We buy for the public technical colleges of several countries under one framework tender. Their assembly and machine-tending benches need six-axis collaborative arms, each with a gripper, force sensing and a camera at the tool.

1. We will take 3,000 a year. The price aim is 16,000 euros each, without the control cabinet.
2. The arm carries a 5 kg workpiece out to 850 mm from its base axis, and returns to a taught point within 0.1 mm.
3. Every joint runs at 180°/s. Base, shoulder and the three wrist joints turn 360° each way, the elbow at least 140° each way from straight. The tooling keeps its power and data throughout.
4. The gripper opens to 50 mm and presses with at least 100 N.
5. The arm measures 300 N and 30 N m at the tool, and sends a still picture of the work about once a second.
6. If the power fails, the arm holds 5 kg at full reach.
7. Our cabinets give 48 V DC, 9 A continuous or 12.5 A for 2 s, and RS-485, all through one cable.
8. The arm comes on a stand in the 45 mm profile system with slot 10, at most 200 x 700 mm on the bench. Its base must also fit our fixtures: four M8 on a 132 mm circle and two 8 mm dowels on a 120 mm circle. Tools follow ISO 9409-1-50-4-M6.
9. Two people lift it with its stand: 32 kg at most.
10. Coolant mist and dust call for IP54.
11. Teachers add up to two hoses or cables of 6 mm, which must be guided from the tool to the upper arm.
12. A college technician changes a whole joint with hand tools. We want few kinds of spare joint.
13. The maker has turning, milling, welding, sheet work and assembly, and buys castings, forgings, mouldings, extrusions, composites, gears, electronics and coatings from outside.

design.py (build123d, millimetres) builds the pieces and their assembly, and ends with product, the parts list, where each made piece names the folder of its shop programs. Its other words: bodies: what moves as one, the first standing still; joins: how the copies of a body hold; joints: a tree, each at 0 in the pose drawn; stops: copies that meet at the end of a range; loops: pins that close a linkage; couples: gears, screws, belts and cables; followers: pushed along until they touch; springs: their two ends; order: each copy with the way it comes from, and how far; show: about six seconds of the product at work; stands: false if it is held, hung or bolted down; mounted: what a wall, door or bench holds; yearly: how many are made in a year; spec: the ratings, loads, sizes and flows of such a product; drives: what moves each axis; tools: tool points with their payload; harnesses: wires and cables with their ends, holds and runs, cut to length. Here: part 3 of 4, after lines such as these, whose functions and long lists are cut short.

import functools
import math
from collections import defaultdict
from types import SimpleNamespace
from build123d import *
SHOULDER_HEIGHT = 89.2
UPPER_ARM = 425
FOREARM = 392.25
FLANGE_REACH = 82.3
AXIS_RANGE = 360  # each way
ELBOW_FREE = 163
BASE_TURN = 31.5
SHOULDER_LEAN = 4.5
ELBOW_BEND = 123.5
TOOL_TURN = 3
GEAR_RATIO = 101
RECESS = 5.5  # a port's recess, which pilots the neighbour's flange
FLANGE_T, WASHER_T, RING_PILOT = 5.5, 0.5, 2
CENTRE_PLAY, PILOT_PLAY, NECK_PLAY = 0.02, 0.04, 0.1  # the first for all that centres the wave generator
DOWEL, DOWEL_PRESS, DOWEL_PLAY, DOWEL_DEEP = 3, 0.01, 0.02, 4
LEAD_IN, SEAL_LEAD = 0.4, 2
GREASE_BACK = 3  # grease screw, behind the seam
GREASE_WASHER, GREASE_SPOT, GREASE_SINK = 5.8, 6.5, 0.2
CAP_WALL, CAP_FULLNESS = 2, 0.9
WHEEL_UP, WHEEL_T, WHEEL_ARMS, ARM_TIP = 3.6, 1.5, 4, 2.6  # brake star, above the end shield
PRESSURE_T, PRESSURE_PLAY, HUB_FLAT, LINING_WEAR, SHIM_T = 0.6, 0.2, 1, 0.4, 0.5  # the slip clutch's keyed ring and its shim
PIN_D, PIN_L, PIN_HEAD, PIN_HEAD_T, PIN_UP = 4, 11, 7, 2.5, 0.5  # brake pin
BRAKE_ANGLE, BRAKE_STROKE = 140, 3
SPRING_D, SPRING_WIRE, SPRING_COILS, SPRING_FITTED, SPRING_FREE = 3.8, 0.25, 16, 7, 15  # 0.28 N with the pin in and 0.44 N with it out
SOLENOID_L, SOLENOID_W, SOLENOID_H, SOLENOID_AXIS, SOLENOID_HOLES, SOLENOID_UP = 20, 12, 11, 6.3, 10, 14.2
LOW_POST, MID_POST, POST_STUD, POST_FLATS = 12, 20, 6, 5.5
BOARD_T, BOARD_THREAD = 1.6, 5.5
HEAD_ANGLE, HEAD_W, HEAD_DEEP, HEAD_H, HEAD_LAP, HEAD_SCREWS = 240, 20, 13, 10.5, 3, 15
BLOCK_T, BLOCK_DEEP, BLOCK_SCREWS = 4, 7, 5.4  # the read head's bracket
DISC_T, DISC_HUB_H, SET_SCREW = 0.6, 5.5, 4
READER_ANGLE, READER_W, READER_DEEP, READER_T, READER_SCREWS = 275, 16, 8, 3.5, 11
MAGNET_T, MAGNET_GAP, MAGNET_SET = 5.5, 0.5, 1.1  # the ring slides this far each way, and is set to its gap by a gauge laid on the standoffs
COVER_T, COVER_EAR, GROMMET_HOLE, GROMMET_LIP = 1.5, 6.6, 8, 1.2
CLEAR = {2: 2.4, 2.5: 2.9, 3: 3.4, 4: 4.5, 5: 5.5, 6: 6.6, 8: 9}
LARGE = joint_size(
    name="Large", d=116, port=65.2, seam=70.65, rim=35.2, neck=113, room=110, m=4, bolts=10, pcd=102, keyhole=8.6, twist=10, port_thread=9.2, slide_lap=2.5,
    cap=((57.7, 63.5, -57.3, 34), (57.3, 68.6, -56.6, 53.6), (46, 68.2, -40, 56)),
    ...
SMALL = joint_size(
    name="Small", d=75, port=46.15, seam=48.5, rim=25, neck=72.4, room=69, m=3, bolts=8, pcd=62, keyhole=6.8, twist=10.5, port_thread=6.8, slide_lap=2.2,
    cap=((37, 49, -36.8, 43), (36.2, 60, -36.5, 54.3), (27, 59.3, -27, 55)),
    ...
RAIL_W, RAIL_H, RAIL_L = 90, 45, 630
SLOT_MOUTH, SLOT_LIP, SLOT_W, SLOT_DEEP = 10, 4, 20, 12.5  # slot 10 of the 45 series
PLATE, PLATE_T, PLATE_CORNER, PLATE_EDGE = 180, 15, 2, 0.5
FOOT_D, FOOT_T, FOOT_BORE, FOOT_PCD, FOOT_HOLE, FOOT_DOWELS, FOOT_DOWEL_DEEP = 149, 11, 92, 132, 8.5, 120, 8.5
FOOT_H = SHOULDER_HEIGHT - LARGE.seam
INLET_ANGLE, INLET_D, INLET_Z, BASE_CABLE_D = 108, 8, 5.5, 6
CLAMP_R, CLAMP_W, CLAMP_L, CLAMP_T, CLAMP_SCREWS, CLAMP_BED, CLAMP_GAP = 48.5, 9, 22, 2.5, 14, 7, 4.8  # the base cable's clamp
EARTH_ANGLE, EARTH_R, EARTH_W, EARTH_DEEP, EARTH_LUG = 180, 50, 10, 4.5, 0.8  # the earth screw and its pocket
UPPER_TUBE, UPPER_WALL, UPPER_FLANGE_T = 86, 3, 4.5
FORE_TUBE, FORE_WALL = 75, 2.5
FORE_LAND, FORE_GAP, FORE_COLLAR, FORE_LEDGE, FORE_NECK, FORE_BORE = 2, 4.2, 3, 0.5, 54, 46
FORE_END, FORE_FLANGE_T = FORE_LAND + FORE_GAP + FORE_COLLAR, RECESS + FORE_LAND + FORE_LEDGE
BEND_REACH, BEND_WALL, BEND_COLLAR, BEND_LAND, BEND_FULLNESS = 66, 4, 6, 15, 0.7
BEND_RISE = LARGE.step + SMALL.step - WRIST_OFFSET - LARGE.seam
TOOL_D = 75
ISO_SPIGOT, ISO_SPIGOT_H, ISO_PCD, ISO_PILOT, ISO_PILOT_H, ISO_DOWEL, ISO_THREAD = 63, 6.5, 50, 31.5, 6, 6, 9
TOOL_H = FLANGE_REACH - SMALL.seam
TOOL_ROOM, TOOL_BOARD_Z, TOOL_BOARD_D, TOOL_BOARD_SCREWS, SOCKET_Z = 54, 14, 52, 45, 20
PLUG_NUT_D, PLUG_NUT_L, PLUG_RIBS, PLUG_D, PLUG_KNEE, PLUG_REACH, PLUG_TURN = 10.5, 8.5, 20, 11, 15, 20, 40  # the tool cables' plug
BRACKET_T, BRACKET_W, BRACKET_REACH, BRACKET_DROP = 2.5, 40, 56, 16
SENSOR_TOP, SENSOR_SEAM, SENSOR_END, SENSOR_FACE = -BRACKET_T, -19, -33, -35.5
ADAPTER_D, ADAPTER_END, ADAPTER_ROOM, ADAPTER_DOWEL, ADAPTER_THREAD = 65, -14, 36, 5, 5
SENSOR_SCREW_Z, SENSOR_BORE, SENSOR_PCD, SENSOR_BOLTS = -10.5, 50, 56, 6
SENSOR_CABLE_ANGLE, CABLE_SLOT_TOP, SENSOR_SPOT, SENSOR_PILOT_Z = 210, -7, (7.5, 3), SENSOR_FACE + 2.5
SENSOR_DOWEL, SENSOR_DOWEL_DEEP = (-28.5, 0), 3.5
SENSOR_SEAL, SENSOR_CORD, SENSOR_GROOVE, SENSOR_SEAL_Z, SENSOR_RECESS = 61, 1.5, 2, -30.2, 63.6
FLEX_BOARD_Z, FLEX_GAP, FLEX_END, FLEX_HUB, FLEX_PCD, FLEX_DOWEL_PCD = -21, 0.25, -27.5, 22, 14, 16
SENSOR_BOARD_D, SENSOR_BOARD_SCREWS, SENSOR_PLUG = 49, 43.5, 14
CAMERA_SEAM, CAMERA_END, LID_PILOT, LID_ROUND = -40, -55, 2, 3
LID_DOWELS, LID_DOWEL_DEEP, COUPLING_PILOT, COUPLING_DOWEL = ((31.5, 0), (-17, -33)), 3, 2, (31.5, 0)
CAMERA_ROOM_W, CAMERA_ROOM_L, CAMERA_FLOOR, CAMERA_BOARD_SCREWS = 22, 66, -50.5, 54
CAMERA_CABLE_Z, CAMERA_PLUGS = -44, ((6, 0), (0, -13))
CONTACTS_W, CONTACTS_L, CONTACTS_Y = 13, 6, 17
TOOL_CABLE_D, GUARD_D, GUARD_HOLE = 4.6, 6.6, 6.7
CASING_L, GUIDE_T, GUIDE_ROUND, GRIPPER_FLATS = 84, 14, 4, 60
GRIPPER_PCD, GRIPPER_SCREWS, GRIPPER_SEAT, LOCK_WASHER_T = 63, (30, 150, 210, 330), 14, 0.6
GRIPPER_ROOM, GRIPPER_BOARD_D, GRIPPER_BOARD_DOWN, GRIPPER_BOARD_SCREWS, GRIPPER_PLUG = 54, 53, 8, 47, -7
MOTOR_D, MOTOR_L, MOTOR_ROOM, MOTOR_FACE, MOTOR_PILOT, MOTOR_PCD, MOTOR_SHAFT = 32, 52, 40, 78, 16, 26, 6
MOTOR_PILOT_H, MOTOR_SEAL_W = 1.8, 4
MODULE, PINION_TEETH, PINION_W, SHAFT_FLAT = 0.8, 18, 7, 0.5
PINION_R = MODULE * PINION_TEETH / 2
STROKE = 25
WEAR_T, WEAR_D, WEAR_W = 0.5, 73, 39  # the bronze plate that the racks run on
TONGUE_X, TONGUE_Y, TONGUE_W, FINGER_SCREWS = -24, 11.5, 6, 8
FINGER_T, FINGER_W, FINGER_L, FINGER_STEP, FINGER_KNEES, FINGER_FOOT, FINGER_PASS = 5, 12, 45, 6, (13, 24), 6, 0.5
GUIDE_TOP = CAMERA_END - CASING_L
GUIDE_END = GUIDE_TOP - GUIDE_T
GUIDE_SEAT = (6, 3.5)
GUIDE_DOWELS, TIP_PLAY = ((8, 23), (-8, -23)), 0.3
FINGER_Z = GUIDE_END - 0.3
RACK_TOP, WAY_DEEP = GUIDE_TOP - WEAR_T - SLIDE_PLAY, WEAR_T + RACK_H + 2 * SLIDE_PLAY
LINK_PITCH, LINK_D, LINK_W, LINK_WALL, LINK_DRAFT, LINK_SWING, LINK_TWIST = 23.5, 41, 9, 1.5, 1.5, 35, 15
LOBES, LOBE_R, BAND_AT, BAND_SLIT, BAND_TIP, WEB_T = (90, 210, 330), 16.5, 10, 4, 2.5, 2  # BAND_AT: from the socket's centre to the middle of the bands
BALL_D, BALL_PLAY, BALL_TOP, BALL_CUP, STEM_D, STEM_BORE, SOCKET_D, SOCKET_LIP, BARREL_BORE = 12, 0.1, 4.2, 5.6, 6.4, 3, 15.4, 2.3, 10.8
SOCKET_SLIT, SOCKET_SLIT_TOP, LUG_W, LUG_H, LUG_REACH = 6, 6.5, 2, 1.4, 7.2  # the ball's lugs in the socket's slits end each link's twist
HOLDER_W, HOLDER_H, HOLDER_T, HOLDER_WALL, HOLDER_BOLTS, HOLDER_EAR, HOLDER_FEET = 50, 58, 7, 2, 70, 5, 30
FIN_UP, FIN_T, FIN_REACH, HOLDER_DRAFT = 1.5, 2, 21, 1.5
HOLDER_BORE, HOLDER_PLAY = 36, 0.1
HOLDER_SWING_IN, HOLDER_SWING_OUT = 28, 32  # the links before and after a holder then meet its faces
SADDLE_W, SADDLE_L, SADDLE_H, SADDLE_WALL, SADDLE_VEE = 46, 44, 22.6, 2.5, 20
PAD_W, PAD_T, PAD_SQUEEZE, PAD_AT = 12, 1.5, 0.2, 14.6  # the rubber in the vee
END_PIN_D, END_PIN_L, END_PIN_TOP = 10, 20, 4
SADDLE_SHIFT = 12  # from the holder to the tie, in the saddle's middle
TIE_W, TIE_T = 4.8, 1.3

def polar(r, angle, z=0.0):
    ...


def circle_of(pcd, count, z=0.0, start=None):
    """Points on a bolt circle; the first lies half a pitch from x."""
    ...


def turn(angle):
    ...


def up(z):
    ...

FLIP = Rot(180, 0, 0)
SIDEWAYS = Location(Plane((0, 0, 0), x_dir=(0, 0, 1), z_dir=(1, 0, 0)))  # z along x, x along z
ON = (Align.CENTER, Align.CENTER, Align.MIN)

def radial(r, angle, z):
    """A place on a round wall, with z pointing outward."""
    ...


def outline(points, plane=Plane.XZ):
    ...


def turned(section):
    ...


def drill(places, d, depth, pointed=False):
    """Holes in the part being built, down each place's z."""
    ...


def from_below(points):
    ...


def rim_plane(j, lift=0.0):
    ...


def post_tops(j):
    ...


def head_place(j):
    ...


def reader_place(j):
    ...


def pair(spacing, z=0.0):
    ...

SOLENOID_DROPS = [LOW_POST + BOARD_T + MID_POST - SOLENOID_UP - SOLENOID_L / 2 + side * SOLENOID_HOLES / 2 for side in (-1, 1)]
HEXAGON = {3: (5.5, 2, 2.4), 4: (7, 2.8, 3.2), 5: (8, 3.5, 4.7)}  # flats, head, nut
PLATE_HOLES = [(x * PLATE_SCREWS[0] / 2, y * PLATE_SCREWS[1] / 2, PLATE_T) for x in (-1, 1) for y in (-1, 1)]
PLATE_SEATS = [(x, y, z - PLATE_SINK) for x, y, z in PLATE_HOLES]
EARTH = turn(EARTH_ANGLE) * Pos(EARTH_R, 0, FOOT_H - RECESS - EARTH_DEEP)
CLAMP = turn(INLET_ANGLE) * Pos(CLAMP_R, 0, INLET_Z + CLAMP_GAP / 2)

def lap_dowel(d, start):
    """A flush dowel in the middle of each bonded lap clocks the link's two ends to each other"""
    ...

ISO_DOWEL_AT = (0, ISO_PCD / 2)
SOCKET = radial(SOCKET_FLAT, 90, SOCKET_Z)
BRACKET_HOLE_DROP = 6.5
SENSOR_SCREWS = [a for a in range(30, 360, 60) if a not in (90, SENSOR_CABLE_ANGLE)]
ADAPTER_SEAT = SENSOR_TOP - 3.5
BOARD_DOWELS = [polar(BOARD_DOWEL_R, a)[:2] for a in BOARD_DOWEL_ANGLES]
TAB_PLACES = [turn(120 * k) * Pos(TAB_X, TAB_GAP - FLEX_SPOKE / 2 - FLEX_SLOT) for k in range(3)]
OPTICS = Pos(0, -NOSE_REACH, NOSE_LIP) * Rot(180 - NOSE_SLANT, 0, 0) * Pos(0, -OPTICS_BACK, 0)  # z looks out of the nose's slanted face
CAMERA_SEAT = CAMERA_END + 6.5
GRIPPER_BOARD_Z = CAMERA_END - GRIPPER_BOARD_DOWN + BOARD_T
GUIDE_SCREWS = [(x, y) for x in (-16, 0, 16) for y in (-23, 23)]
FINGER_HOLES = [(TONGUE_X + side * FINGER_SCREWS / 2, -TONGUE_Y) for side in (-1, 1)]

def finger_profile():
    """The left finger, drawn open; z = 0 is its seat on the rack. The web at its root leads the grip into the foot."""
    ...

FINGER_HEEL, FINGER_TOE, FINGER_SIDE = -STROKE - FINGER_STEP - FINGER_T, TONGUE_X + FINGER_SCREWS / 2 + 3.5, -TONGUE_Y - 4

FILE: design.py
def make_finger():
    with BuildPart() as finger:
        extrude(Pos(0, FINGER_W / 2) * finger_profile(), FINGER_W + FINGER_PASS, dir=(0, -1, 0))
        with Locations((FINGER_HEEL, FINGER_SIDE, -FINGER_FOOT)):
            Box(FINGER_TOE - FINGER_HEEL, -FINGER_SIDE - FINGER_W / 2 - FINGER_PASS, FINGER_FOOT, align=Align.MIN)
        drill(FINGER_HOLES, CLEAR[3], FINGER_FOOT)
    return finger.part


def make_gripper_motor():
    """Built to order with a flat motor."""
    pilot = (MOTOR_PILOT - PILOT_PLAY) / 2
    with BuildPart() as motor:
        revolve(outline([(0, 8), (MOTOR_SHAFT / 2 + 0.03, 8), (MOTOR_SHAFT / 2 + 0.03, -MOTOR_PILOT_H), (pilot, -MOTOR_PILOT_H, LEAD_IN), (pilot, 0), (MOTOR_D / 2, 0), (MOTOR_D / 2, MOTOR_L, 1), (0, MOTOR_L)]), Axis.Z)
        drill(from_below(circle_of(MOTOR_PCD, 4)), 3, 6)
    return motor.part


def make_gripper_motor_shaft():
    end = MOTOR_FACE - CASING_L - 1 - PINION_W
    with BuildPart() as shaft:
        revolve(outline([(0, end), (MOTOR_SHAFT / 2, end, LEAD_IN), (MOTOR_SHAFT / 2, 7.9), (0, 7.9)]), Axis.Z)
        with Locations((MOTOR_SHAFT / 2 - SHAFT_FLAT, 0, end)):
            Box(MOTOR_SHAFT, MOTOR_SHAFT, PINION_W + 0.1, align=(Align.MIN, Align.CENTER, Align.MIN), mode=Mode.SUBTRACT)
    return shaft.part


# ---------------------------------------------------------------- cable chain

LINK_TOP, STEM_ROOT = BAND_AT + LINK_W / 2, LINK_PITCH - BALL_D / 2 - 1
LINK_LEAN = math.tan(math.radians(LINK_DRAFT))
LOBE_AT = LINK_D / 2 - LOBE_R
SLITS = [angle + 60 for angle in LOBES]


def link_core():
    """Socket, barrel, stem and ball; the origin is the socket's centre."""
    r, bore, hole, lean = SOCKET_D / 2, BARREL_BORE / 2, STEM_BORE / 2, LINK_LEAN / 2
    with BuildSketch(Plane.XZ) as core:
        Polygon((0, -SOCKET_LIP), (r - (BAND_AT + SOCKET_LIP) * lean, -SOCKET_LIP), (r, BAND_AT), (r - 0.1, LINK_TOP), (STEM_D / 2, STEM_ROOT), (STEM_D / 2, LINK_PITCH), (0, LINK_PITCH), align=None)
        with Locations((0, LINK_PITCH)):
            Circle(BALL_D / 2)
        Circle((BALL_D + BALL_PLAY) / 2, mode=Mode.SUBTRACT)
        Polygon((bore, -SOCKET_LIP), (r + 1, -SOCKET_LIP), (r + 1, LINK_PITCH + BALL_TOP), (BALL_CUP / 2, LINK_PITCH + BALL_TOP), (BALL_CUP / 2 - 0.1, LINK_PITCH - 1), (hole, LINK_PITCH - 3), (hole + 0.1, LINK_TOP),
                (bore - 0.2, LINK_TOP - 2.3), align=None, mode=Mode.INTERSECT)
    return core.sketch


def link_outline(grow=0.0):
    """The three lobes that the bands lie on."""
    with BuildSketch(mode=Mode.PRIVATE) as lobes:
        with Locations(*[polar(LOBE_AT, angle) for angle in LOBES]):
            Circle(LOBE_R + grow)
    return lobes.sketch


def link_wing():
    """A web along x, and the band on its end, which curls in toward its two round tips."""
    half, lean = LINK_W / 2, LINK_W / 2 * LINK_LEAN
    span = 60 + math.degrees(math.asin((LOBE_AT * math.sin(math.radians(60)) - BAND_SLIT / 2) / (LOBE_R - LINK_WALL)))  # each way, about the lobe's centre
    with BuildPart() as wing:
        with Locations((LOBE_AT, 0, 0)):
            add(make_band(span))
        web = outline([(side * (WEB_T / 2 - less), z) for side in (1, -1) for less, z in ((lean, -half), (0, 0), (lean, half))[::side]], Plane.YZ.offset(SOCKET_D / 2 - 1.5))
        extrude(web, (LINK_D - SOCKET_D) / 2 + 1.5 - LINK_WALL / 2, dir=(1, 0, 0))
    return wing.part


def make_band(span):
    half, lean, inner = LINK_W / 2, LINK_W / 2 * LINK_LEAN, LOBE_R - LINK_WALL
    with BuildPart() as band:
        section = outline([(LOBE_R - lean, -half), (LOBE_R, 0), (LOBE_R - lean, half), (inner + lean, half), (inner, 0), (inner + lean, -half)])
        revolve(section.rotate(Axis.Z, -span), Axis.Z, 2 * span)
        for side in (-1, 1):
            with BuildSketch(Plane(turn(side * span) * Plane.YZ.location)):
                with Locations((side * (1 - BAND_TIP) / 2, 0)):
                    Rectangle(BAND_TIP + 1, LINK_W + 2)
                with Locations((-side * LINK_W, 0)):
                    RectangleRounded(2 * LINK_W - 0.02, LINK_W + 0.02, BAND_TIP, mode=Mode.SUBTRACT)
            extrude(amount=LOBE_R + 1, mode=Mode.SUBTRACT)
    return band.part


def socket_slits():
    """They let the socket open over the ball, and take its lugs."""
    half, lean = SOCKET_SLIT / 2, (SOCKET_LIP + SOCKET_SLIT_TOP) * LINK_LEAN / 2
    with BuildPart() as slits:
        for angle in SLITS:
            slit = outline([(-half - lean, -SOCKET_LIP), (half + lean, -SOCKET_LIP), (half, SOCKET_SLIT_TOP, 0.8), (-half, SOCKET_SLIT_TOP, 0.8)], Plane.YZ)
            extrude(slit.rotate(Axis.Z, angle), SOCKET_D / 2 + 0.5, dir=polar(1, angle))
    return slits.part


def make_chain_link():
    """Three webs carry three bands; the cables are pressed in through a slit between the bands."""
    wing, slits = link_wing(), socket_slits()
    with BuildPart() as link:
        revolve(link_core(), Axis.Z)
        add(slits, mode=Mode.SUBTRACT)
        with Locations(*[up(BAND_AT) * turn(angle) for angle in LOBES]):
            add(wing)
        with BuildSketch(Plane.XY.offset(LINK_PITCH)):
            with PolarLocations(BALL_D / 2 - 1, len(SLITS), SLITS[0]):
                Rectangle(LUG_REACH - BALL_D / 2 + 1, LUG_W, align=(Align.MIN, Align.CENTER))
        extrude(amount=LUG_H, taper=2 * LINK_DRAFT)
    return link.part


HOLDER_EARS = [Pos(side * HOLDER_BOLTS / 2, 0, 0) for side in (-1, 1)]
HOLDER_SEATS = [Pos(side * HOLDER_FEET / 2, 0, 0) * radial(HOLDER_H / 2 - HOLDER_WALL, 270, 0) for side in (-1, 1)]  # of the foot's screws; z points out


def holder_plan(inset=0.0):
    with BuildSketch() as plan:
        RectangleRounded(HOLDER_W - 2 * inset, HOLDER_H - 2 * inset, 1.5)
        SlotCenterToCenter(HOLDER_BOLTS, 2 * (HOLDER_EAR - inset))
    return plan.sketch


def make_holder_half():
    """Two halves, bolted face to face on z = 0, shut on the bands of one link and on the heads of the foot's two screws; -y is the foot."""
    deep, flats, head = HOLDER_T - HOLDER_WALL, HEXAGON[4][0] + 0.3, WASHER_T + HEXAGON[4][1] + 0.3
    root, tip = HOLDER_W / 2 - 1, HOLDER_BOLTS / 2 + 3.5
    with BuildPart() as half:
        extrude(holder_plan(), FIN_UP)
        extrude(up(FIN_UP) * holder_plan(), HOLDER_T - FIN_UP, taper=HOLDER_DRAFT)
        with BuildSketch(Plane.XY.offset(FIN_UP)):
            with PolarLocations(0, 2):
                Polygon((root, -FIN_REACH), (tip, -3), (tip, 3), (root, FIN_REACH), align=None)
        extrude(amount=FIN_T)
        with BuildSketch():
            Rectangle(HOLDER_W - 2 * HOLDER_WALL, HOLDER_H - 2 * HOLDER_WALL)
            Rectangle(HOLDER_BOLTS - 2 * HOLDER_EAR, 2 * (HOLDER_EAR - HOLDER_WALL))
        extrude(amount=deep, taper=HOLDER_DRAFT, mode=Mode.SUBTRACT)
        extrude(link_outline(HOLDER_WALL), deep, taper=-HOLDER_DRAFT)
        with Locations(*HOLDER_EARS):
            Cone(CLEAR[5] / 2 + 0.1, CLEAR[5] / 2, HOLDER_T, align=ON, mode=Mode.SUBTRACT)
        for wall, taper, mode in ((HOLDER_WALL - 0.4, -HOLDER_DRAFT, Mode.ADD), (0, HOLDER_DRAFT, Mode.SUBTRACT)):
            with BuildSketch():
                with Locations(*[seat.position + (0, head / 2) for seat in HOLDER_SEATS]):
                    Rectangle(flats + 2 * wall, head + 2 * wall)  # a pocket keeps each head from turning and from falling in
            extrude(amount=deep, taper=taper, mode=mode)
        drill(HOLDER_SEATS, 8.5, WASHER_T + 0.2)
        drill([seat * FLIP for seat in HOLDER_SEATS], CLEAR[4], HOLDER_WALL)
        extrude(link_outline(HOLDER_PLAY), LINK_W / 2, taper=HOLDER_DRAFT, mode=Mode.SUBTRACT)  # the lobes keep the link from turning
        Cone(HOLDER_BORE / 2 + 0.2, HOLDER_BORE / 2, HOLDER_T, align=ON, mode=Mode.SUBTRACT)
    return half.part


def saddle_block(inset, drop):
    with BuildPart() as block:
        with BuildSketch(Plane.XY.offset(-inset)):
            RectangleRounded(SADDLE_W - 2 * inset, SADDLE_L - 2 * inset, 4 - inset)
        extrude(amount=inset - drop, taper=-1.5)
    return block.part


def saddle_vee():
    reach = SADDLE_W
    return outline([(0, -SADDLE_H), *((x, -SADDLE_H - reach * math.tan(math.radians(SADDLE_VEE)) - z) for x, z in ((reach, 0), (reach, 20), (-reach, 20), (-reach, 0)))])


def make_saddle():
    """z = 0 is the holder's seat; the vee lies on a tube along y."""
    with BuildPart() as saddle:
        add(saddle_block(0, SADDLE_H + 12))
        add(saddle_block(SADDLE_WALL, SADDLE_H + 13), mode=Mode.SUBTRACT)
        extrude(saddle_vee(), SADDLE_L, both=True, mode=Mode.SUBTRACT)
        drill([(side * HOLDER_FEET / 2, SADDLE_SHIFT) for side in (-1, 1)], CLEAR[4], SADDLE_WALL)
    return saddle.part


def make_saddle_pad():
    with BuildPart() as pad:
        with BuildSketch():
            RectangleRounded(PAD_W, SADDLE_L + 1, 1)
        extrude(amount=PAD_T)
    return pad.part


PAD_PLACES = [up(-SADDLE_H) * turn(a) * Rot(0, SADDLE_VEE, 0) * Pos(PAD_AT, 0, -PAD_T) for a in (0, 180)]


def saddle_rise(tube):
    """From a tube's axis to the top of a saddle on it."""
    return SADDLE_H + (tube / 2 + PAD_T - PAD_SQUEEZE) / math.cos(math.radians(SADDLE_VEE))


def make_tie(tube, width, rise):
    """A cable tie drawn tight round a tube and what stands on it, along y."""
    with BuildPart() as tie:
        with BuildSketch():
            for grow, mode in ((TIE_T, Mode.ADD), (0, Mode.SUBTRACT)):
                r, corner = tube / 2 + grow, Vector(width / 2 + grow, rise + grow)
                touch = polar(r, math.degrees(math.atan2(corner.Y, corner.X) - math.acos(r / corner.length)))
                Circle(r, mode=mode)
                Polygon(touch[:2], (corner.X, corner.Y), (-corner.X, corner.Y), (-touch[0], touch[1]), align=None, mode=mode)
        extrude(amount=TIE_W / 2, both=True)
        with Locations((tube / 2 + 0.5, 0, 0)):
            Box(5, 7, 8, align=(Align.MIN, Align.CENTER, Align.CENTER))
    return tie.part


END_PIN_EYE = radial(END_PIN_D / 2, 90, 6 - END_PIN_L)

def make_end_pin():
    """Snaps into the socket of the link at the tool; its eye is spare, for the tie of a further cable or hose."""
    with BuildPart() as pin:
        Sphere(BALL_D / 2)
        revolve(outline([(0, -END_PIN_L), (END_PIN_D / 2, -END_PIN_L, 0.8), (END_PIN_D / 2, 0), (0, 0)]), Axis.Z)
        split(bisect_by=Plane.XY.offset(END_PIN_TOP), keep=Keep.BOTTOM)
        drill([END_PIN_EYE], 4, END_PIN_D)
    return pin.part


CAMERA_GUARD_L, GUARD_COLLAR, GUARD_PITCH, GUARD_GROOVE = 45, 7, 1.5, 0.35
SENSOR_GUARD = (3, 14, 42, 40)  # straight, radius, angle, straight


def cut_coils(places):
    """The grooves between a guard's coils, as rings"""
    r = GUARD_D / 2
    groove = turned([(r - GUARD_GROOVE, 0), (r + GUARD_GROOVE / 2, -1.5 * GUARD_GROOVE), (r + GUARD_GROOVE / 2, 1.5 * GUARD_GROOVE)])
    with Locations(*places):
        add(groove, mode=Mode.SUBTRACT)


def make_camera_guard():
    """Coiled steel bend guard, with the cable potted into its root; z points out of the camera."""
    bore, r = TOOL_CABLE_D / 2 + 0.2, GUARD_D / 2
    with BuildPart() as guard:
        revolve(outline([(bore, -5), (r, -5), (r, 0), (7, 0), (7, 3, 0.8), (5, 3), (4.5, GUARD_COLLAR), (r, GUARD_COLLAR), (r, CAMERA_GUARD_L), (bore, CAMERA_GUARD_L)]), Axis.Z)
        with PolarLocations(7.2, 12):
            Cylinder(1, 3, align=ON, mode=Mode.SUBTRACT)
        cut_coils([up(GUARD_COLLAR + k * GUARD_PITCH) for k in range(1, int((CAMERA_GUARD_L - GUARD_COLLAR) / GUARD_PITCH))])
    return guard.part


def sensor_guard_path():
    first, radius, angle, last = SENSOR_GUARD
    with BuildLine(Plane.XZ) as path:
        Line((0, -5), (0, first))
        bend = CenterArc((-radius, first), radius, 0, angle)
        Line(bend @ 1, bend @ 1 + (bend % 1) * last)
    return path.wire()


def make_sensor_guard():
    """Coiled steel bend guard, with the cable potted into its root, and bent as the cable holds it."""
    path = sensor_guard_path()
    with BuildPart() as guard:
        with BuildSketch(Plane.XY.offset(-5)):
            Circle(GUARD_D / 2)
            Circle(TOOL_CABLE_D / 2 + 0.2, mode=Mode.SUBTRACT)
        sweep(path=path)
        along = [k * GUARD_PITCH / path.length for k in range(4, int(path.length / GUARD_PITCH))]
        cut_coils([Plane(path @ t, z_dir=path % t).location for t in along])
    return guard.part


# ---------------------------------------------------------------- where the axes stand

STAND = up(RAIL_H + PLATE_T)
BASE = STAND * up(SHOULDER_HEIGHT) * turn(BASE_TURN)
SHOULDER = BASE * Pos(LARGE.step, 0, 0) * SIDEWAYS * turn(SHOULDER_LEAN)
ELBOW = SHOULDER * Pos(UPPER_ARM, 0, 0) * turn(180)
BEND = SHOULDER * Pos(UPPER_ARM, 0, -LARGE.seam - BEND_RISE) * turn(ELBOW_BEND)
WRIST_1 = BEND * Pos(FOREARM, 0, 0) * Rot(0, 180, 0)
WRIST_2 = WRIST_1 * up(-SMALL.step) * turn(SHOULDER_LEAN + ELBOW_BEND - 90) * SIDEWAYS
WRIST_3 = WRIST_2 * up(-SMALL.step) * turn(90) * SIDEWAYS
TOOL = WRIST_3 * up(-FLANGE_REACH) * turn(TOOL_TURN - BASE_TURN - 90)


def at(place, x=0.0, y=0.0, z=0.0):
    return [round(v, 4) for v in (place * Pos(x, y, z)).position]


def way(place, x=0.0, y=0.0, z=1.0):
    return [round(v, 7) for v in (place * Pos(x, y, z)).position - place.position]


# ---------------------------------------------------------------- copies, bodies, joints and order of assembly

PLACES, BODIES = defaultdict(list), defaultdict(list, foot=[])
JOINS, JOINTS, COUPLES, DRIVES, SPRINGS, STOPS, LOOPS, FOLLOWERS = [], [], [], [], [], [], [], []
SCREW_NAMES = {"ISO4762": "Cap screw", "ISO4017": "Hexagon screw", "ISO7380": "Button screw", "ISO10642": "Countersunk screw", "ISO4026": "Set screw"}
SCREWS = {}  # all are set with medium threadlocker


def put(piece, place, body):
    PLACES[piece].append(place)
    BODIES[body].append(name := f"{piece}-{len(PLACES[piece])}")
    return name


def screws(standard, m, length, frame, places, body):
    SCREWS[piece := f"{SCREW_NAMES[standard]} M{m}x{length}"] = (standard, m, length)
    return [put(piece, frame * (p if isinstance(p, Location) else Pos(*p)), body) for p in places]


def place_of(copy):
    piece, _, number = copy.rpartition("-")
    return PLACES[piece][int(number) - 1]


def step(copies, side=None, travel=80, **more):
    return {"put": [copies] if isinstance(copies, str) else list(copies), **({"from": side, "travel": travel} if side else {}), **more}


def drive_in(copies):
    """Screws come along their own axes, those of one direction in one step."""
    sets = defaultdict(list)
    for copy in copies:
        sets[tuple(way(place_of(copy)))].append(copy)
    return [step(names, list(side), SCREWS[names[0].rpartition("-")[0]][2] + 60) for side, names in sets.items()]


def swing_in(copies, rise, centre):
    """Screws that are laid into a niche from the side, away from a centre, and then go down their axes."""
    steps = []
    for copy in copies:
        axis, offset = Vector(way(place_of(copy))), place_of(copy).position - centre.position
        steps.append(step(copy, path=[list(axis * rise), list((offset - axis * offset.dot(axis)).normalized() * 40)]))
    return steps


def group(name, steps, side, travel=80, **more):
    return [{"group": name, "steps": steps}, step("@" + name, side, travel, **more)]


def bayonet(j, seam, sense):
    return {"at": at(seam), "axis": way(seam), "angle": sense * j.twist}


def port_of(j, frame):
    return frame * Pos(j.port, 0, 0) * SIDEWAYS


def port_screws(j, seam, body):
    """Drawn to 3.3 or 1 N m, their washers press 193 or 140 MPa on the flange, and a seam holds 316 or 62 N m at a friction of 0.15.
    The cap screws at the upper arm's tube flanges are of class 10.9 too, and drawn to the same 3.3 N m."""
    thick, length = (FORE_FLANGE_T, 14) if seam in FORE_SEAMS else (FLANGE_T, 12)
    return screws("ISO4017", j.m, length, seam, [turn((k + 0.5) * 360 / j.bolts) * Pos(j.pcd / 2, 0, thick + WASHER_T - RECESS) * turn(30) for k in range(j.bolts)], body)


def grease_screw(j, seam, body):
    seat = seam * radial(j.r - GREASE_SINK, 0, -GREASE_BACK)
    return [step(put("Grease screw", seat, body), way(seat), 66)]


def joint_module(axis, j, frame, seam, case, output, case_moves, limits=(-AXIS_RANGE, AXIS_RANGE)):
    """One joint: frame is its housing's place, seam the port that its output flange sits in."""
    out, spin, rear, front = seam * up(j.seam), f"{axis} rotor", way(frame), way(frame, z=-1)
    m = SimpleNamespace(axis=axis, j=j, frame=frame, seam=seam, out=out, case=case)

    def part(piece, place, body):
        return put(f"{j.name} {piece}", place, body)

    def bearing(place, body, name="bearing", turns=spin):
        return [part(f"{name} outer ring", place, body), part(f"{name} inner ring", place, turns)]

    m.housing, m.stator, seal = part("housing", frame, case), part("stator", frame * up(j.stack_z), case), part("shaft seal", frame * up(j.seat), case)
    flexspline, ring, cam = part("gear flexspline", frame, case), part("gear ring", out, output), part("gear wave generator", frame, spin)
    shaft, rotor = part("motor shaft", frame, spin), part("rotor", frame * up(j.stack_z), spin)
    shield, rear_bearing = part("end shield", frame, case), bearing(frame * up(j.shield_z), case)
    flange, tube, m.tube_grommet = part("output flange", out, output), part("wire tube", out, output), part("tube grommet", out * up(j.hub_end), output)
    preload, front_bearing = part("preload washer", out * up(j.hub_floor), output), bearing(out * up(j.ring_face - j.bearing_w), output)
    hub, star = part("brake hub", frame, spin), part("brake star", frame * up(j.wheel_z) * turn(BRAKE_ANGLE + 180 / WHEEL_ARMS), f"{axis} brake star")
    pressure, washer = part("pressure ring", frame * up(j.pressure_z), spin), part("brake wave washer", frame * up(j.pressure_z + PRESSURE_T), spin)
    shim, clip = part("brake shim", frame * up(j.shim_z), spin), part("circlip", frame * up(j.shim_z + SHIM_T), spin)
    linings, brake = [part("brake lining", frame * up(z), spin) for z in (j.lining_z, j.wheel_z + WHEEL_T)], frame * turn(BRAKE_ANGLE) * Pos(j.pin_r, 0, 0)
    liner, tie = part("tube liner", out, output), put("Wire tie", frame * up(j.roof_z + COVER_T + GROMMET_LIP) * turn(270), case)
    spring, pin = put("Brake spring", brake * up(j.spring_z), case), put("Brake pin", brake * up(j.deck + PIN_UP), f"{axis} brake pin")
    m.solenoid, plunger = put("Solenoid", brake * up(j.deck + SOLENOID_UP), case), put("Solenoid plunger", brake * up(j.deck + SOLENOID_UP), f"{axis} plunger")
    m.board, bracket = part("drive board", frame * up(j.board_z), case), put("Read head bracket", frame * head_place(j) * up(j.board_top), case)
    disc, m.head = part("code disc", frame * turn(BRAKE_ANGLE) * up(j.disc_z), spin), put("Read head", frame * head_place(j) * up(j.head_z), case)
    magnet, m.reader = part("magnet ring", frame * turn(BRAKE_ANGLE) * up(j.magnet_top), output), put("Output reader", frame * reader_place(j) * up(j.cover_z), case)
    cover, m.plate_grommet = part("cover plate", frame * turn(BRAKE_ANGLE) * up(j.cover_z), case), put("Plate grommet", frame * up(j.roof_z), case)
    cup, steady = part("bearing cup", frame, case), bearing(frame * up(j.steady_z), case, "tube bearing", output)
    low, mid, top = ([put(f"Standoff M3x{length or own}", frame * turn(angle) * Pos(j.post_r, 0, z), case) for angle, own in j.posts.items()]
                     for length, z in ((LOW_POST, j.deck), (MID_POST, j.board_top), (None, j.cover_z + COVER_T)))
    gasket, m.cap = part("cap gasket", frame * rim_plane(j).location, case), part("cap", frame, case)
    solenoid_seats = [turn(BRAKE_ANGLE) * radial(j.tab_x - COVER_T, 0, j.cover_z - drop) * FLIP for drop in SOLENOID_DROPS]
    m.steps = [
        step(m.housing), step(m.stator, rear, 120), step(seal, front), step([flexspline, ring, cam], front),
        *drive_in(screws("ISO4762", j.m, j.gear_screw, frame, from_below(circle_of(j.gear_pcd, j.gear_bolts, j.seat - j.gear_t)), case)),
        *group(f"{axis} shaft", [step(shaft), step(rotor, rear), step(rear_bearing, rear)], rear, 160),
        step(shield, rear, 100), *drive_in(screws("ISO4762", 3, j.shield_screw, frame, [polar(j.shield_r, a, j.deck) for a in j.shield_screws], case)),
        step(spring, rear), step(pin, rear),
        # both ends of the shaft are still open to an anvil, so no press goes through the balls
        *group(f"{axis} brake hub", [step(hub), *(step(copy, rear) for copy in (linings[0], star, linings[1], pressure, washer, shim, clip))], rear), step(front_bearing, front),
        *group(f"{axis} flange", [step(flange), step(tube, rear), step(liner, front, 140), step(m.tube_grommet, front), step(preload, rear, 140)], front, 150),
        *drive_in(screws("ISO10642", j.m, 12, out, from_below(circle_of(j.ring_pcd, j.ring_bolts, j.flange_face)), output)),
        step(low, rear),
        *group(f"{axis} board", [step(m.board), step(bracket, rear), *drive_in(screws("ISO7380", 2.5, 5, frame * head_place(j), [p * FLIP for p in pair(BLOCK_SCREWS, j.board_z)], case))], rear),
        step(mid, rear), step(disc, rear), *drive_in(screws("ISO4026", 3, SET_SCREW, frame, [radial(j.tail_r - PILOT_PLAY / 2 + SET_SCREW, BRAKE_ANGLE, j.disc_z - DISC_HUB_H / 2)], spin)),
        step(m.head, path=[way(frame * turn(HEAD_ANGLE), HEAD_LAP + 0.3, 0, 0), way(frame, z=60)]),
        *drive_in(screws("ISO4762", 2.5, 14, frame * head_place(j), pair(HEAD_SCREWS, j.head_z + HEAD_H), case)),
        step(magnet, rear), *drive_in(screws("ISO4026", 3, SET_SCREW, frame, [radial(j.tube / 2 - 0.5 + SET_SCREW, BRAKE_ANGLE, j.magnet_top - MAGNET_T / 2)], output)),
        step(steady, rear),
        *group(f"{axis} cover plate", [
            step(cover), step(cup, rear), step(m.plate_grommet, rear), step([m.solenoid, plunger], way(brake, 1, 0, 0)), *drive_in(screws("ISO4762", 2, 3, frame, solenoid_seats, case)),
            step(m.reader, front), *drive_in(screws("ISO4762", 2, 4, frame * reader_place(j), pair(READER_SCREWS, j.cover_z + COVER_T), case))], rear),
        step(top, rear), step(part("slide ring", frame, case), front)]
    m.flat_ring = part("flat ring", frame, case)
    m.guide = put("Wire guide", frame * Pos(j.flat, 0, j.board_top), case)
    m.closing = [step(tie, in_place="tied"), step(m.guide, rear), step(gasket, rear), step(m.cap, rear), *drive_in(screws("ISO7380", 3, 8, frame * up(CAP_WALL), post_tops(j), case))]
    JOINS.extend([[m.stator, m.housing, "glue"], [seal, m.housing, "press"], [rotor, shaft, "glue"], [cam, shaft, "press"], [hub, shaft, "press"],
                  [rear_bearing[0], shield, "glue"], [rear_bearing[1], shaft, "press"], [front_bearing[0], flange, "glue"], [front_bearing[1], shaft, "press"],
                  [tube, flange, "press"], [m.tube_grommet, tube, "press"], [liner, tube, "press"], [m.plate_grommet, cup, "press"], [tie, m.plate_grommet, "tie"], [clip, hub, "snap"],
                  [linings[0], hub, "glue"], [linings[1], pressure, "glue"], [steady[1], tube, "press"], [cup, cover, "glue"], [m.guide, m.board, "snap"]])
    line = {"at": at(frame), "axis": rear}
    on, moves = (output, case) if case_moves else (case, output)
    JOINTS.extend([
        {"name": axis, "type": "hinge", "on": on, "moves": moves, **line, "range": list(limits)},
        {"name": spin, "type": "hinge", "on": case, "moves": spin, **line},
        {"name": f"{axis} brake slip", "type": "hinge", "on": spin, "moves": f"{axis} brake star", **line, "holds_by": [linings[1], star]},  # slips only when the pin stops a running motor
        {"name": f"{axis} solenoid", "type": "slide", "on": case, "moves": f"{axis} plunger", "at": at(brake, z=j.board_z), "axis": rear, "range": [0, BRAKE_STROKE], "holds_by": "load"},
        {"name": f"{axis} brake", "type": "slide", "on": case, "moves": f"{axis} brake pin", "at": at(brake), "axis": rear, "range": [0, BRAKE_STROKE]}])
    FOLLOWERS.append({"joint": f"{axis} brake", "between": [pin, plunger], "toward": 1})
    STOPS.extend({"joint": f"{axis} solenoid", "at": end, "between": [plunger, m.solenoid]} for end in (0, BRAKE_STROKE))
    SPRINGS.append({"copy": spring, "from": [case, at(brake, z=j.spring_z)], "to": [f"{axis} brake pin", at(brake, z=j.spring_z + SPRING_FITTED)]})
    COUPLES.append({"follows": spin, "drive": axis, "ratio": -GEAR_RATIO if case_moves else GEAR_RATIO, "between": [cam, flexspline if case_moves else ring], "unit": True})
    DRIVES.append({"joint": axis, "by": [m.stator, rotor], "rated": j.rated, "peak": j.peak, "speed": 180, "brake": True})
    return m


FOOT = STAND * turn(-90)
BEND_PORT = BEND * Pos(BEND_REACH, 0, 0) * SIDEWAYS * turn(180)
WRIST_PORT = port_of(SMALL, WRIST_1)
FORE_SEAMS = (BEND_PORT, WRIST_PORT)
J1 = joint_module("base", LARGE, BASE, FOOT * up(FOOT_H), "turret", "foot", True)
J2 = joint_module("shoulder", LARGE, SHOULDER, port_of(LARGE, BASE), "upper arm", "turret", True)
J3 = joint_module("elbow", LARGE, ELBOW, BEND * up(BEND_RISE) * turn(180), "upper arm", "forearm", False, (-ELBOW_FREE - ELBOW_BEND, ELBOW_FREE - ELBOW_BEND))
J4 = joint_module("wrist 1", SMALL, WRIST_1, port_of(SMALL, WRIST_2), "forearm", "wrist link 1", False)
J5 = joint_module("wrist 2", SMALL, WRIST_2, port_of(SMALL, WRIST_3), "wrist link 1", "wrist link 2", False)
J6 = joint_module("wrist 3", SMALL, WRIST_3, TOOL * up(TOOL_H) * turn(90), "wrist link 2", "tool", False)
MODULES = (J1, J2, J3, J4, J5, J6)
UP, DOWN = [0, 0, 1], [0, 0, -1]


def stand_steps():
    rails = [put("Rail", Pos(side * RAIL_W / 2, PLATE / 2, RAIL_H / 2) * Rot(90, 0, 0), "foot") for side in (-1, 1)]
    nuts = [put("Slot nut", Pos(x, y, RAIL_H - SLOT_LIP), "foot") for x, y, _ in sorted(PLATE_HOLES, key=lambda p: p[1])]
    plate, foot = put("Adapter plate", up(RAIL_H), "foot"), put("Foot", FOOT, "foot")
    dowels = [put("Dowel 8x16", STAND * Pos(*p), "foot") for p in circle_of(FOOT_DOWELS, 2, -10, 0)]
    bush = put("Inlet bush", FOOT * radial(FOOT_D / 2, INLET_ANGLE, INLET_Z), "foot")
    clamp = put("Cable clamp", FOOT * CLAMP, "foot")
    JOINS.extend([*([dowel, plate, "press"] for dowel in dowels), [bush, foot, "press"]])
    return [step(rails[0]), step(rails[1], UP), step(nuts[:2], [0, 1, 0], 200), step(nuts[2:], [0, 1, 0]), step(plate, UP),
            *drive_in(screws("ISO10642", 8, 25, up(RAIL_H), PLATE_SEATS, "foot")), step(dowels, UP), step(foot, UP), step(bush, way(place_of(bush))),
            step(clamp, UP), *drive_in(screws("ISO7380", 3, 8, FOOT * CLAMP, pair(CLAMP_SCREWS, CLAMP_T), "foot")), *drive_in(screws("ISO7380", 4, 8, FOOT, [EARTH * up(EARTH_LUG)], "foot")),
            *drive_in(screws("ISO4762", 8, 25, FOOT, circle_of(FOOT_PCD, 4, FOOT_T), "foot")), *drive_in(port_screws(LARGE, J1.seam, "foot"))]


def tube_group(name, tube, d, ends, start, body):
    """A tube with a bonded and dowelled fitting at each seam."""
    fittings = [put(name, seam, body) for seam in ends]
    pipe = put(tube, ends[0] * up(start), body)
    dowels = [put("Dowel 3x6", seam * lap_dowel(d, start) * up(-6), body) for seam in ends]
    for fitting, dowel in zip(fittings, dowels):
        JOINS.extend([[fitting, pipe, "glue"], [dowel, fitting, "press"]])
    return [step(pipe), *(step(fitting, way(seam, z=-1)) for fitting, seam in zip(fittings, ends)), *(step(dowel, way(place_of(dowel)), 30) for dowel in dowels)]


def arm_steps():
    low, high = port_of(LARGE, SHOULDER), port_of(LARGE, ELBOW)

    def screw_ring(seam):
        return swing_in(screws("ISO4762", 4, 16, seam, circle_of(LARGE.pcd, LARGE.bolts, UPPER_FLANGE_T), "upper arm"), 30, seam) + grease_screw(LARGE, seam, "upper arm")

    def twist_on(name, steps, j, seam, body, sense, flat_ring):
        """sense: -1 if the flange comes to the port, 1 if the port comes to the flange. The slide ring is pushed back into the flat ring's empty groove
        while a spanner tightens the screws; then it is slid over them, and the flat ring is stretched into the groove."""
        return [*group(name, steps, way(seam, z=-sense), 30, turn=bayonet(j, seam, sense)), step(flat_ring, in_place="opened"), *grease_screw(j, seam, body)]

    bend = [step(put("Elbow bend", BEND, "forearm")), *drive_in(port_screws(LARGE, J3.seam, "forearm") + port_screws(SMALL, BEND_PORT, "forearm"))]
    forearm = tube_group("Forearm ring", "Forearm tube", FORE_TUBE, FORE_SEAMS, FORE_END, "forearm")
    rings = [put("Forearm flat ring", seam * up(FORE_LAND), "forearm") for seam in FORE_SEAMS]
    socket = put("Tool socket", TOOL * SOCKET, "tool")
    flange = [step(put("Tool flange", TOOL, "tool")), step(socket, way(place_of(socket))), step(put("Tool board", TOOL * up(TOOL_BOARD_Z), "tool"), UP),
              *drive_in(screws("ISO7380", 2.5, 5, TOOL, circle_of(TOOL_BOARD_SCREWS, 2, TOOL_BOARD_Z + BOARD_T, 0), "tool")), *drive_in(port_screws(SMALL, J6.seam, "tool"))]
    return [*twist_on("base joint", J1.steps + drive_in(port_screws(LARGE, J2.seam, "turret")), LARGE, J1.seam, "foot", -1, J1.flat_ring),
            *twist_on("shoulder joint", J2.steps, LARGE, J2.seam, "turret", -1, J2.flat_ring),
            *group("upper arm tube", tube_group("Tube flange", "Upper arm tube", UPPER_TUBE, (low, high), UPPER_FLANGE_T, "upper arm"), way(low)), *screw_ring(low),
            *group("elbow joint", J3.steps, way(low)), *screw_ring(high),
            *twist_on("elbow bend", bend, LARGE, J3.seam, "forearm", 1, J3.flat_ring), *twist_on("forearm tube", forearm, SMALL, BEND_PORT, "forearm", -1, rings[0]),
            *(s for m, seam, ring in ((J4, WRIST_PORT, rings[1]), (J5, J4.seam, J4.flat_ring), (J6, J5.seam, J5.flat_ring))
              for s in twist_on(f"{m.axis} joint", m.steps + drive_in(port_screws(SMALL, seam, m.case)), SMALL, seam, m.case, 1, ring)),
            *twist_on("tool flange", flange, SMALL, J6.seam, "tool", 1, J6.flat_ring), *(s for m in MODULES for s in m.closing)]


BRACKET = TOOL * up(-BRACKET_T) * turn(180)
SENSOR_OUTLET = TOOL * radial(TOOL_D / 2, SENSOR_CABLE_ANGLE, SENSOR_SCREW_Z) * turn(-25)
CAMERA_OUTLET = TOOL * radial(TOOL_D / 2, 180, CAMERA_CABLE_Z)
GRIPPER_MOTOR = TOOL * up(CAMERA_END - MOTOR_FACE)
TOOL_PLUG = TOOL * SOCKET * up(1.5) * turn(180 + PLUG_TURN)


def tooling_steps():
    def part(piece, place=Pos(), body="tool"):
        return put(piece, TOOL * place, body)

    def fix(standard, m, length, places, body="tool"):
        return drive_in(screws(standard, m, length, TOOL, places, body))

    dowels = [part("Dowel 6x10", Pos(*ISO_DOWEL_AT, z)) for z in (SENSOR_TOP - ADAPTER_DOWEL + 1, CAMERA_SEAM)]
    keys = [part("Dowel 3x8", Pos(*p)) for p in circle_of(FLEX_DOWEL_PCD, 3, FLEX_END + DOWEL_DEEP - 8.2, 0)]
    clock, index = part("Dowel 3x12", Pos(*SENSOR_DOWEL, SENSOR_SEAM - SENSOR_DOWEL_DEEP)), part("Dowel 3x8", Pos(*COUPLING_DOWEL, CAMERA_END - DOWEL_DEEP))
    lid_dowels = [part("Dowel 3x6", Pos(*p, CAMERA_SEAM - DOWEL_DEEP + 0.5)) for p in LID_DOWELS]
    guide_dowels = [part("Dowel 3x8", Pos(*p, GUIDE_TOP - DOWEL_DEEP)) for p in GUIDE_DOWELS]
    tabs = [part("Electrode tab", up(FLEX_BOARD_Z) * place) for place in TAB_PLACES]
    board_dowels = [part("Dowel 2.5x6", Pos(*p, FLEX_BOARD_Z - DOWEL_DEEP)) for p in BOARD_DOWELS]
    guards = [put("Sensor cable guard", SENSOR_OUTLET, "tool"), put("Camera cable guard", CAMERA_OUTLET, "tool")]
    sensor = [step(part("Sensor flexure")), step(keys, DOWN), step([clock, *board_dowels], UP),
              *group("sensor board", [step(part("Sensor board", up(FLEX_BOARD_Z))), step(tabs, DOWN)], UP),
              *fix("ISO7380", 2.5, 5, circle_of(SENSOR_BOARD_SCREWS, 3, FLEX_BOARD_Z + BOARD_T)),
              *group("sensor plate", [step(part("Sensor plate")), step(part("Sensor seal", up(SENSOR_SEAL_Z)), UP)], DOWN), *fix("ISO10642", 4, 10, from_below(circle_of(FLEX_PCD, 3, SENSOR_PILOT_Z))),
              step(part("Sensor body"), UP), *fix("ISO10642", 3, 10, circle_of(SENSOR_PCD, SENSOR_BOLTS, ADAPTER_END)), step(guards[0], way(SENSOR_OUTLET))]
    camera = [step(part("Camera body")), step(lid_dowels, UP), step(index, DOWN), step(part("Camera module", OPTICS), way(TOOL * OPTICS)), step(guards[1], way(CAMERA_OUTLET)),
              *group("camera board", [step(part("Camera board", up(CAMERA_FLOOR))), step(part("Spring contacts", Pos(0, CONTACTS_Y, CAMERA_FLOOR)), DOWN)], UP),
              *fix("ISO7380", 2.5, 5, pair(CAMERA_BOARD_SCREWS, CAMERA_FLOOR + BOARD_T))]
    racks = [part("Rack", turn(a) * up(RACK_TOP), side) for a, side in FINGERS]
    motor, shaft = put("Gripper motor", GRIPPER_MOTOR, "tool"), put("Gripper motor shaft", GRIPPER_MOTOR * turn(90), "pinion")
    pinion, guide = part("Pinion", up(GUIDE_TOP - 1 - PINION_W) * turn(90), "pinion"), part("Gripper guide")
    seal, wear_plate = part("Gripper shaft seal", up(GUIDE_TOP)), part("Wear plate", up(GUIDE_TOP - WEAR_T))
    seats = from_below(polar(GRIPPER_PCD / 2, a, CAMERA_END - GRIPPER_SEAT) for a in GRIPPER_SCREWS)
    gripper = [step(part("Gripper casing")), step(guide_dowels, DOWN), step(seal, DOWN),
               step([motor, shaft], UP, 100), *fix("ISO10642", 3, 10, from_below(circle_of(MOTOR_PCD, 4, GUIDE_TOP))), step(wear_plate, DOWN), step(pinion, DOWN),
               step(part("Gripper board", up(CAMERA_END - GRIPPER_BOARD_DOWN)), UP), *fix("ISO7380", 2.5, 5, circle_of(GRIPPER_BOARD_SCREWS, 2, GRIPPER_BOARD_Z, 0)),
               step(racks, DOWN), step(guide, DOWN), *fix("ISO4762", 3, 16, from_below((x, y, GUIDE_END + GUIDE_SEAT[1]) for x, y in GUIDE_SCREWS))]
    for angle, side in FINGERS:
        seat = turn(angle) * up(FINGER_Z)
        gripper += [step(part("Finger", seat, side), DOWN), *fix("ISO7380", 3, 12, [seat * p for p in from_below((x, y, -FINGER_FOOT) for x, y in FINGER_HOLES)], side)]
        JOINTS.append({"name": side, "type": "slide", "on": "tool", "moves": side, "at": at(TOOL * seat, TONGUE_X, -TONGUE_Y), "axis": way(TOOL * seat, 1, 0, 0), "range": [0, STROKE]})
    JOINTS.append({"name": "pinion", "type": "hinge", "on": "tool", "moves": "pinion", "at": at(GRIPPER_MOTOR), "axis": UP})
    COUPLES.extend([{"follows": "pinion", "drive": "left finger", "ratio": math.degrees(1 / PINION_R), "between": [pinion, racks[0]]},
                    {"follows": "right finger", "drive": "pinion", "ratio": math.radians(PINION_R), "between": [racks[1], pinion]}])
    STOPS.extend({"joint": "left finger", "at": end, "between": [racks[0], guide]} for end in (0, STROKE))
    # To grip, the motor takes 1.8 A until its brake is on: 2.65 N m, or 184 N on each rack. At a friction of 0.15 in the greased ways each finger then presses 130 N.
    # Without end it bears 0.7 A, within the gripper's 1 A: 1 N m, or 139 N for both racks together.
    DRIVES.append({"joint": "left finger", "by": [motor, shaft], "rated": 135, "peak": 368, "speed": 75, "brake": True})
    JOINS.extend([[dowels[0], "Sensor adapter-1", "press"], [dowels[1], "Camera lid-1", "press"], *([key, "Sensor flexure-1", "press"] for key in keys + board_dowels), *([tab, "Sensor board-1", "solder"] for tab in tabs),
                  [guards[0], "Sensor body-1", "glue"], [guards[1], "Camera body-1", "glue"], ["Camera module-1", "Camera body-1", "glue"],
                  ["Spring contacts-1", "Camera board-1", "solder"], [pinion, shaft, "glue"], [clock, "Sensor flexure-1", "press"], ["Sensor board-1", "Sensor flexure-1", "glue"],
                  *([dowel, "Camera body-1", "press"] for dowel in (*lid_dowels, index)), *([copy, "Gripper casing-1", "press"] for copy in (*guide_dowels, seal))])
    return [*group("tool holder", tool_holder_steps(), DOWN),
            *group("sensor adapter", [step(part("Sensor adapter")), step(dowels[0], UP)], DOWN), *fix("ISO4762", 6, 12, from_below(circle_of(ISO_PCD, 4, ADAPTER_SEAT))),
            *group("sensor", sensor, DOWN), *fix("ISO7380", 3, 6, [radial(TOOL_D / 2 - 3, a, SENSOR_SCREW_Z) for a in SENSOR_SCREWS]),
            *group("camera lid", [step(part("Camera lid")), step(dowels[1], UP)], DOWN),
            *group("camera", camera, DOWN), *fix("ISO4762", 6, 20, from_below(circle_of(ISO_PCD, 4, CAMERA_SEAT))),
            *group("gripper", gripper, DOWN, 20),
            *swing_in([part("Lock washer M5", seat) for seat in seats], 1, TOOL), *swing_in(screws("ISO4762", 5, 25, TOOL, [seat * up(LOCK_WASHER_T) for seat in seats], "tool"), 25.2, TOOL),
            step(put("Tool plug", TOOL_PLUG, "tool"), way(TOOL_PLUG), 20)]


FINGERS = ((0, "left finger"), (180, "right finger"))

# The chain runs from the tool up to the forearm, along it, and round the elbow to the back of the upper arm. Its three chambers are free for the hoses and cables of further tools.
FORE_HOLDER, FORE_LINKS, FORE_ROLL, UPPER_HOLDER = 297, 8, 13, 324
WRIST_LOOP = [(226, -327, 274), (208, -338, 284), (187, -348, 282), (153, -353, 252), (124, -342, 216), (84, -334, 195), (40, -343, 205), (23, -361, 244), (36, -375, 286),
              (64, -383, 323), (97, -382, 356), (129, -366, 386), (156, -338, 412), (170, -303, 440)]
ELBOW_LOOP = [(66, -128, 594), (30, -99, 599), (-6, -71, 589), (-34, -39, 570), (-47, -1, 550), (-44, 44, 537), (-22, 85, 540), (16, 112, 546), (57, 126, 531), (72, 130, 512)]


def on_tube(axis, along, roll):
    """A place on a tube's axis: z along the chain, y toward the holder."""
    return axis * Pos(along, 0, 0) * SIDEWAYS * FLIP * turn(180 + roll)


STATIONS = [(on_tube(BEND, FORE_HOLDER, -FORE_ROLL), FORE_TUBE, "forearm"), (on_tube(BEND, FORE_HOLDER - FORE_LINKS * LINK_PITCH, -FORE_ROLL), FORE_TUBE, "forearm"),
            (on_tube(SHOULDER, UPPER_HOLDER, 0), UPPER_TUBE, "upper arm")]
HOLDERS = [BRACKET * Pos(BRACKET_REACH + HOLDER_H / 2, 0, -BRACKET_HOLE_DROP) * turn(-90), *(place * Pos(0, saddle_rise(tube) + HOLDER_H / 2, 0) for place, tube, _ in STATIONS)]
HELD = [holder * up(-BAND_AT) for holder in HOLDERS]
CHAIN = []


def holder_steps(holder, link, carrier, wall, body):
    """On the bench a holder is bolted shut round its link and its foot's screws; then the carrier goes on, and its nuts are tightened from the open side."""
    out = way(holder, 0, -1, 0)
    studs = screws("ISO4017", 4, 12, holder, [seat * up(-WASHER_T) * FLIP for seat in HOLDER_SEATS], body)
    return [step(put("Holder half", holder * Rot(0, 180, 0), body)), step(link, way(holder)), step(studs, way(holder)), step(put("Holder half", holder, body), way(holder)),
            *drive_in(screws("ISO4762", 5, 20, holder, [ear * up(-HOLDER_T) * FLIP for ear in HOLDER_EARS], body)),
            step([put("Nut M5", holder * ear * up(HOLDER_T), body) for ear in HOLDER_EARS], way(holder)),
            step(carrier, out), step([put("Nut M4", holder * seat * up(HOLDER_WALL + wall) * turn(30), body) for seat in HOLDER_SEATS], out, 40)]


def chain_link(place, body):
    CHAIN.append(put("Chain link", place, body))
    return CHAIN[-1]


def tool_holder_steps():
    link, pin = chain_link(HELD[0], "tool"), put("Chain end pin", HELD[0], "tool")
    JOINS.append([pin, link, "snap"])
    return [*holder_steps(HOLDERS[0], link, put("Chain bracket", BRACKET, "tool"), BRACKET_T, "tool"), step(pin, DOWN, 20)]

def hang(first, last, through):
    """The places of the links between two held ones, one pitch apart along a curve that is swelled until they come out even."""
    start, end = (first * up(LINK_PITCH)).position, last.position

    def walk(swell):
        middle = (start + end) / 2
        points = [Vector(p) + (Vector(p) - middle) * swell * math.sin(math.pi * (k + 1) / (len(through) + 1)) for k, p in enumerate(through)]
        curve = Edge.make_spline([start, *points, end])
        fine, knots = curve.positions([k / 150 for k in range(151)]), [start]
        for a, b in zip(fine, fine[1:]):
            if (b - knots[-1]).length >= LINK_PITCH:
                along, back = (b - a).normalized(), a - knots[-1]
                knots.append(a + along * (math.sqrt(back.dot(along) ** 2 + LINK_PITCH**2 - back.length**2) - back.dot(along)))
        return knots, len(knots) - 1 + (end - knots[-1]).length / LINK_PITCH

    swell, (knots, links) = 0.0, walk(0.0)
    count, gain = round(links), (walk(0.01)[1] - links) / 0.01
    for _ in range(4):
        swell += (count - links) / gain
        knots, links = walk(swell)
    knots, twist = [*knots[:count], end], 0.0
    for _ in range(4):  # all links share the twist between the two held ones
        planes = [Plane(first)]
        for a, b in zip(knots, knots[1:]):
            planes.append(Plane(Plane(a, x_dir=planes[-1].y_dir.cross(b - a), z_dir=b - a).location * turn(twist)))
        twist += (math.degrees(math.atan2(Plane(last).x_dir.dot(planes[-1].y_dir), Plane(last).x_dir.dot(planes[-1].x_dir))) - twist) / (count + 1)
    return [plane.location for plane in planes[1:]]


def swing(place, before, axis, most):
    """How far a link turns each way about an axis, until it stands most degrees off the link before or meets that link's lugs."""
    line, own, last = Axis((0, 0, 0), axis), Plane(place).z_dir, Plane(before).z_dir
    lugs = [(Plane(place * turn(angle)).y_dir, Plane(before * turn(angle)).x_dir) for angle in SLITS]

    def stopped(angle):
        return own.rotate(line, angle).get_angle(last) > most or any(abs(90 - flank.rotate(line, angle).get_angle(lug)) > LINK_TWIST for flank, lug in lugs)

    return [side * next(k for k in range(180) if stopped(side * (k + 1) / 2)) / 2 for side in (-1, 1)]


def station_steps(place, tube, body, holder, link):
    saddle = put("Saddle", place * Pos(0, saddle_rise(tube), SADDLE_SHIFT) * Rot(-90, 0, 0), body)
    pads = [put("Saddle pad", place_of(saddle) * pad, body) for pad in PAD_PLACES]
    tie = put("Forearm tie" if tube == FORE_TUBE else "Upper arm tie", place * up(SADDLE_SHIFT), body)
    JOINS.extend([[tie, saddle, "tie"], [tie, "Forearm tube-1" if tube == FORE_TUBE else "Upper arm tube-1", "tie"], *([pad, saddle, "glue"] for pad in pads)])
    steps = [*holder_steps(holder, link, saddle, SADDLE_WALL, body), step(pads, way(place, 0, -1, 0))]
    return [*group(f"holder on {saddle}", steps, None, path=[way(place, z=15), way(place, 0, 120, 0)]), step(tie, in_place="tied")]


def snap_on(link, other, side):
    JOINS.append([link, other, "snap"])
    return step(link, side, 12)


def loop_steps(name, k, before, through, meet):
    """A loop to the holder k: it grows from both its holders, and the link number meet closes it."""
    places = [HELD[k - 1], *hang(HELD[k - 1], HELD[k], through), HELD[k]]
    last = len(places) - 1
    bodies = [before, *(f"{name} {n}" for n in range(1, last)), STATIONS[k - 1][2]]
    links = [CHAIN[-1], *map(chain_link, places[1:], bodies[1:])]
    for n, place in enumerate(places[1:], 1):
        axis = way(place, n % 2, 1 - n % 2, 0)
        low, high = swing(place, places[n - 1], axis, {1: HOLDER_SWING_OUT, last: HOLDER_SWING_IN}.get(n, LINK_SWING))
        on, moves, limits = (bodies[n - 1], bodies[n], [low, high]) if n <= meet else (bodies[n], bodies[n - 1], [-high, -low])
        if n == meet:
            LOOPS.append({"between": [on, moves], "at": at(place), "axis": axis})
        else:
            JOINTS.append({"name": moves, "type": "hinge", "on": on, "moves": moves, "at": at(place), "axis": axis, "range": limits, "limp": True})
    return [*(snap_on(links[n], links[n - 1], way(places[n])) for n in range(1, meet)), *station_steps(*STATIONS[k - 1], HOLDERS[k], links[last]),
            *(snap_on(links[n], links[n + 1], way(places[n + 1], z=-1)) for n in range(last - 1, meet, -1)),
            step(links[meet], in_place="opened")]


def chain_steps():
    """Link by link from the tool on."""
    steps = loop_steps("wrist chain", 1, "tool", WRIST_LOOP, 22)
    links = [CHAIN[-1], *(chain_link(HELD[1] * up(k * LINK_PITCH), "forearm") for k in range(1, FORE_LINKS)), chain_link(HELD[2], "forearm")]
    snaps = [snap_on(link, other, way(HELD[1])) for other, link in zip(links, links[1:])]  # the last one comes with its holder
    return steps + snaps[:-1] + station_steps(*STATIONS[1], HOLDERS[2], links[-1]) + loop_steps("elbow chain", 3, "forearm", ELBOW_LOOP, 12)


ORDER = stand_steps() + arm_steps() + tooling_steps() + chain_steps()


# ---------------------------------------------------------------- wiring
# Rails
#   48 V from the control box by the base cable; the box's electronic fuse passes 9 A without end and 12.5 A for 2 s, and the controller plans each move within this.
#     It runs from board to board on J1 (wire tube) and J3 (port), the joint bus beside it on J2 and J4. The wires from the elbow on start at J9, behind a 5 A fuse.
#     In base and shoulder each pole is two AWG22, which bear 410 degrees of twist each way between their grommets. In the shorter wrists it is two AWG24, which bear 364.
#     The base cable's earth core and screen end under a screw in the foot.
#   12 V, 0.6 A (gate drivers, brake) and 3.3 V, 0.15 A (controller, encoders): stepped down on each drive board.
#   0, 12 or 24 V, 1.5 A: switched and fused on the tool board, apart from that board's own 12 and 3.3 V, and led out on two pins a pole of the tool socket.
#     At 24 V it feeds the sensor (0.1 A) by the sensor cable, and the camera (0.1 A) and through it the gripper (1 A) by the camera cable. Each makes its own 3.3 V.
# Loads
#   Each joint's motor: the bridge on its drive board, J5 (large 10.5 A on a 12 A plug, and 13 A for seconds; small 3.4 A). Brake solenoid: Q7 and Q8 in series, J6. Motor encoder: J7. Output encoder: J8.
#   Gripper motor, brake and encoder: the bridge and Q1 of the gripper board, J2. Camera module and its lamps: the camera board's controller, J2.
# The stop button and its contactors are in the control box (stop category 1): the motors brake the arm, and after 0.5 s the 48 V is cut and the springs put all six pins in.
#   If the supply fails at speed, the running motors feed their boards and coils until they have slowed down.
#   On each drive board a second controller checks the first one's currents and speed and watches the bridge's heat; either controller alone shuts off the bridge and the brake coil.

HARNESSES = []
WIRE_D = {"AWG18": 1.7, "AWG20": 1.35, "AWG28": 0.8, "AWG30": 0.7}
LARGE.free = SimpleNamespace(winding=35, motor=46, brake=16, head=16, reader=35, tube=137, J1=62, J9=62, J2=62, J3=36, J4=55)  # free lengths of the wires
SMALL.free = SimpleNamespace(winding=26, motor=43, brake=13, head=14, reader=20, tube=106, J1=42, J2=47, J3=35, J4=55)
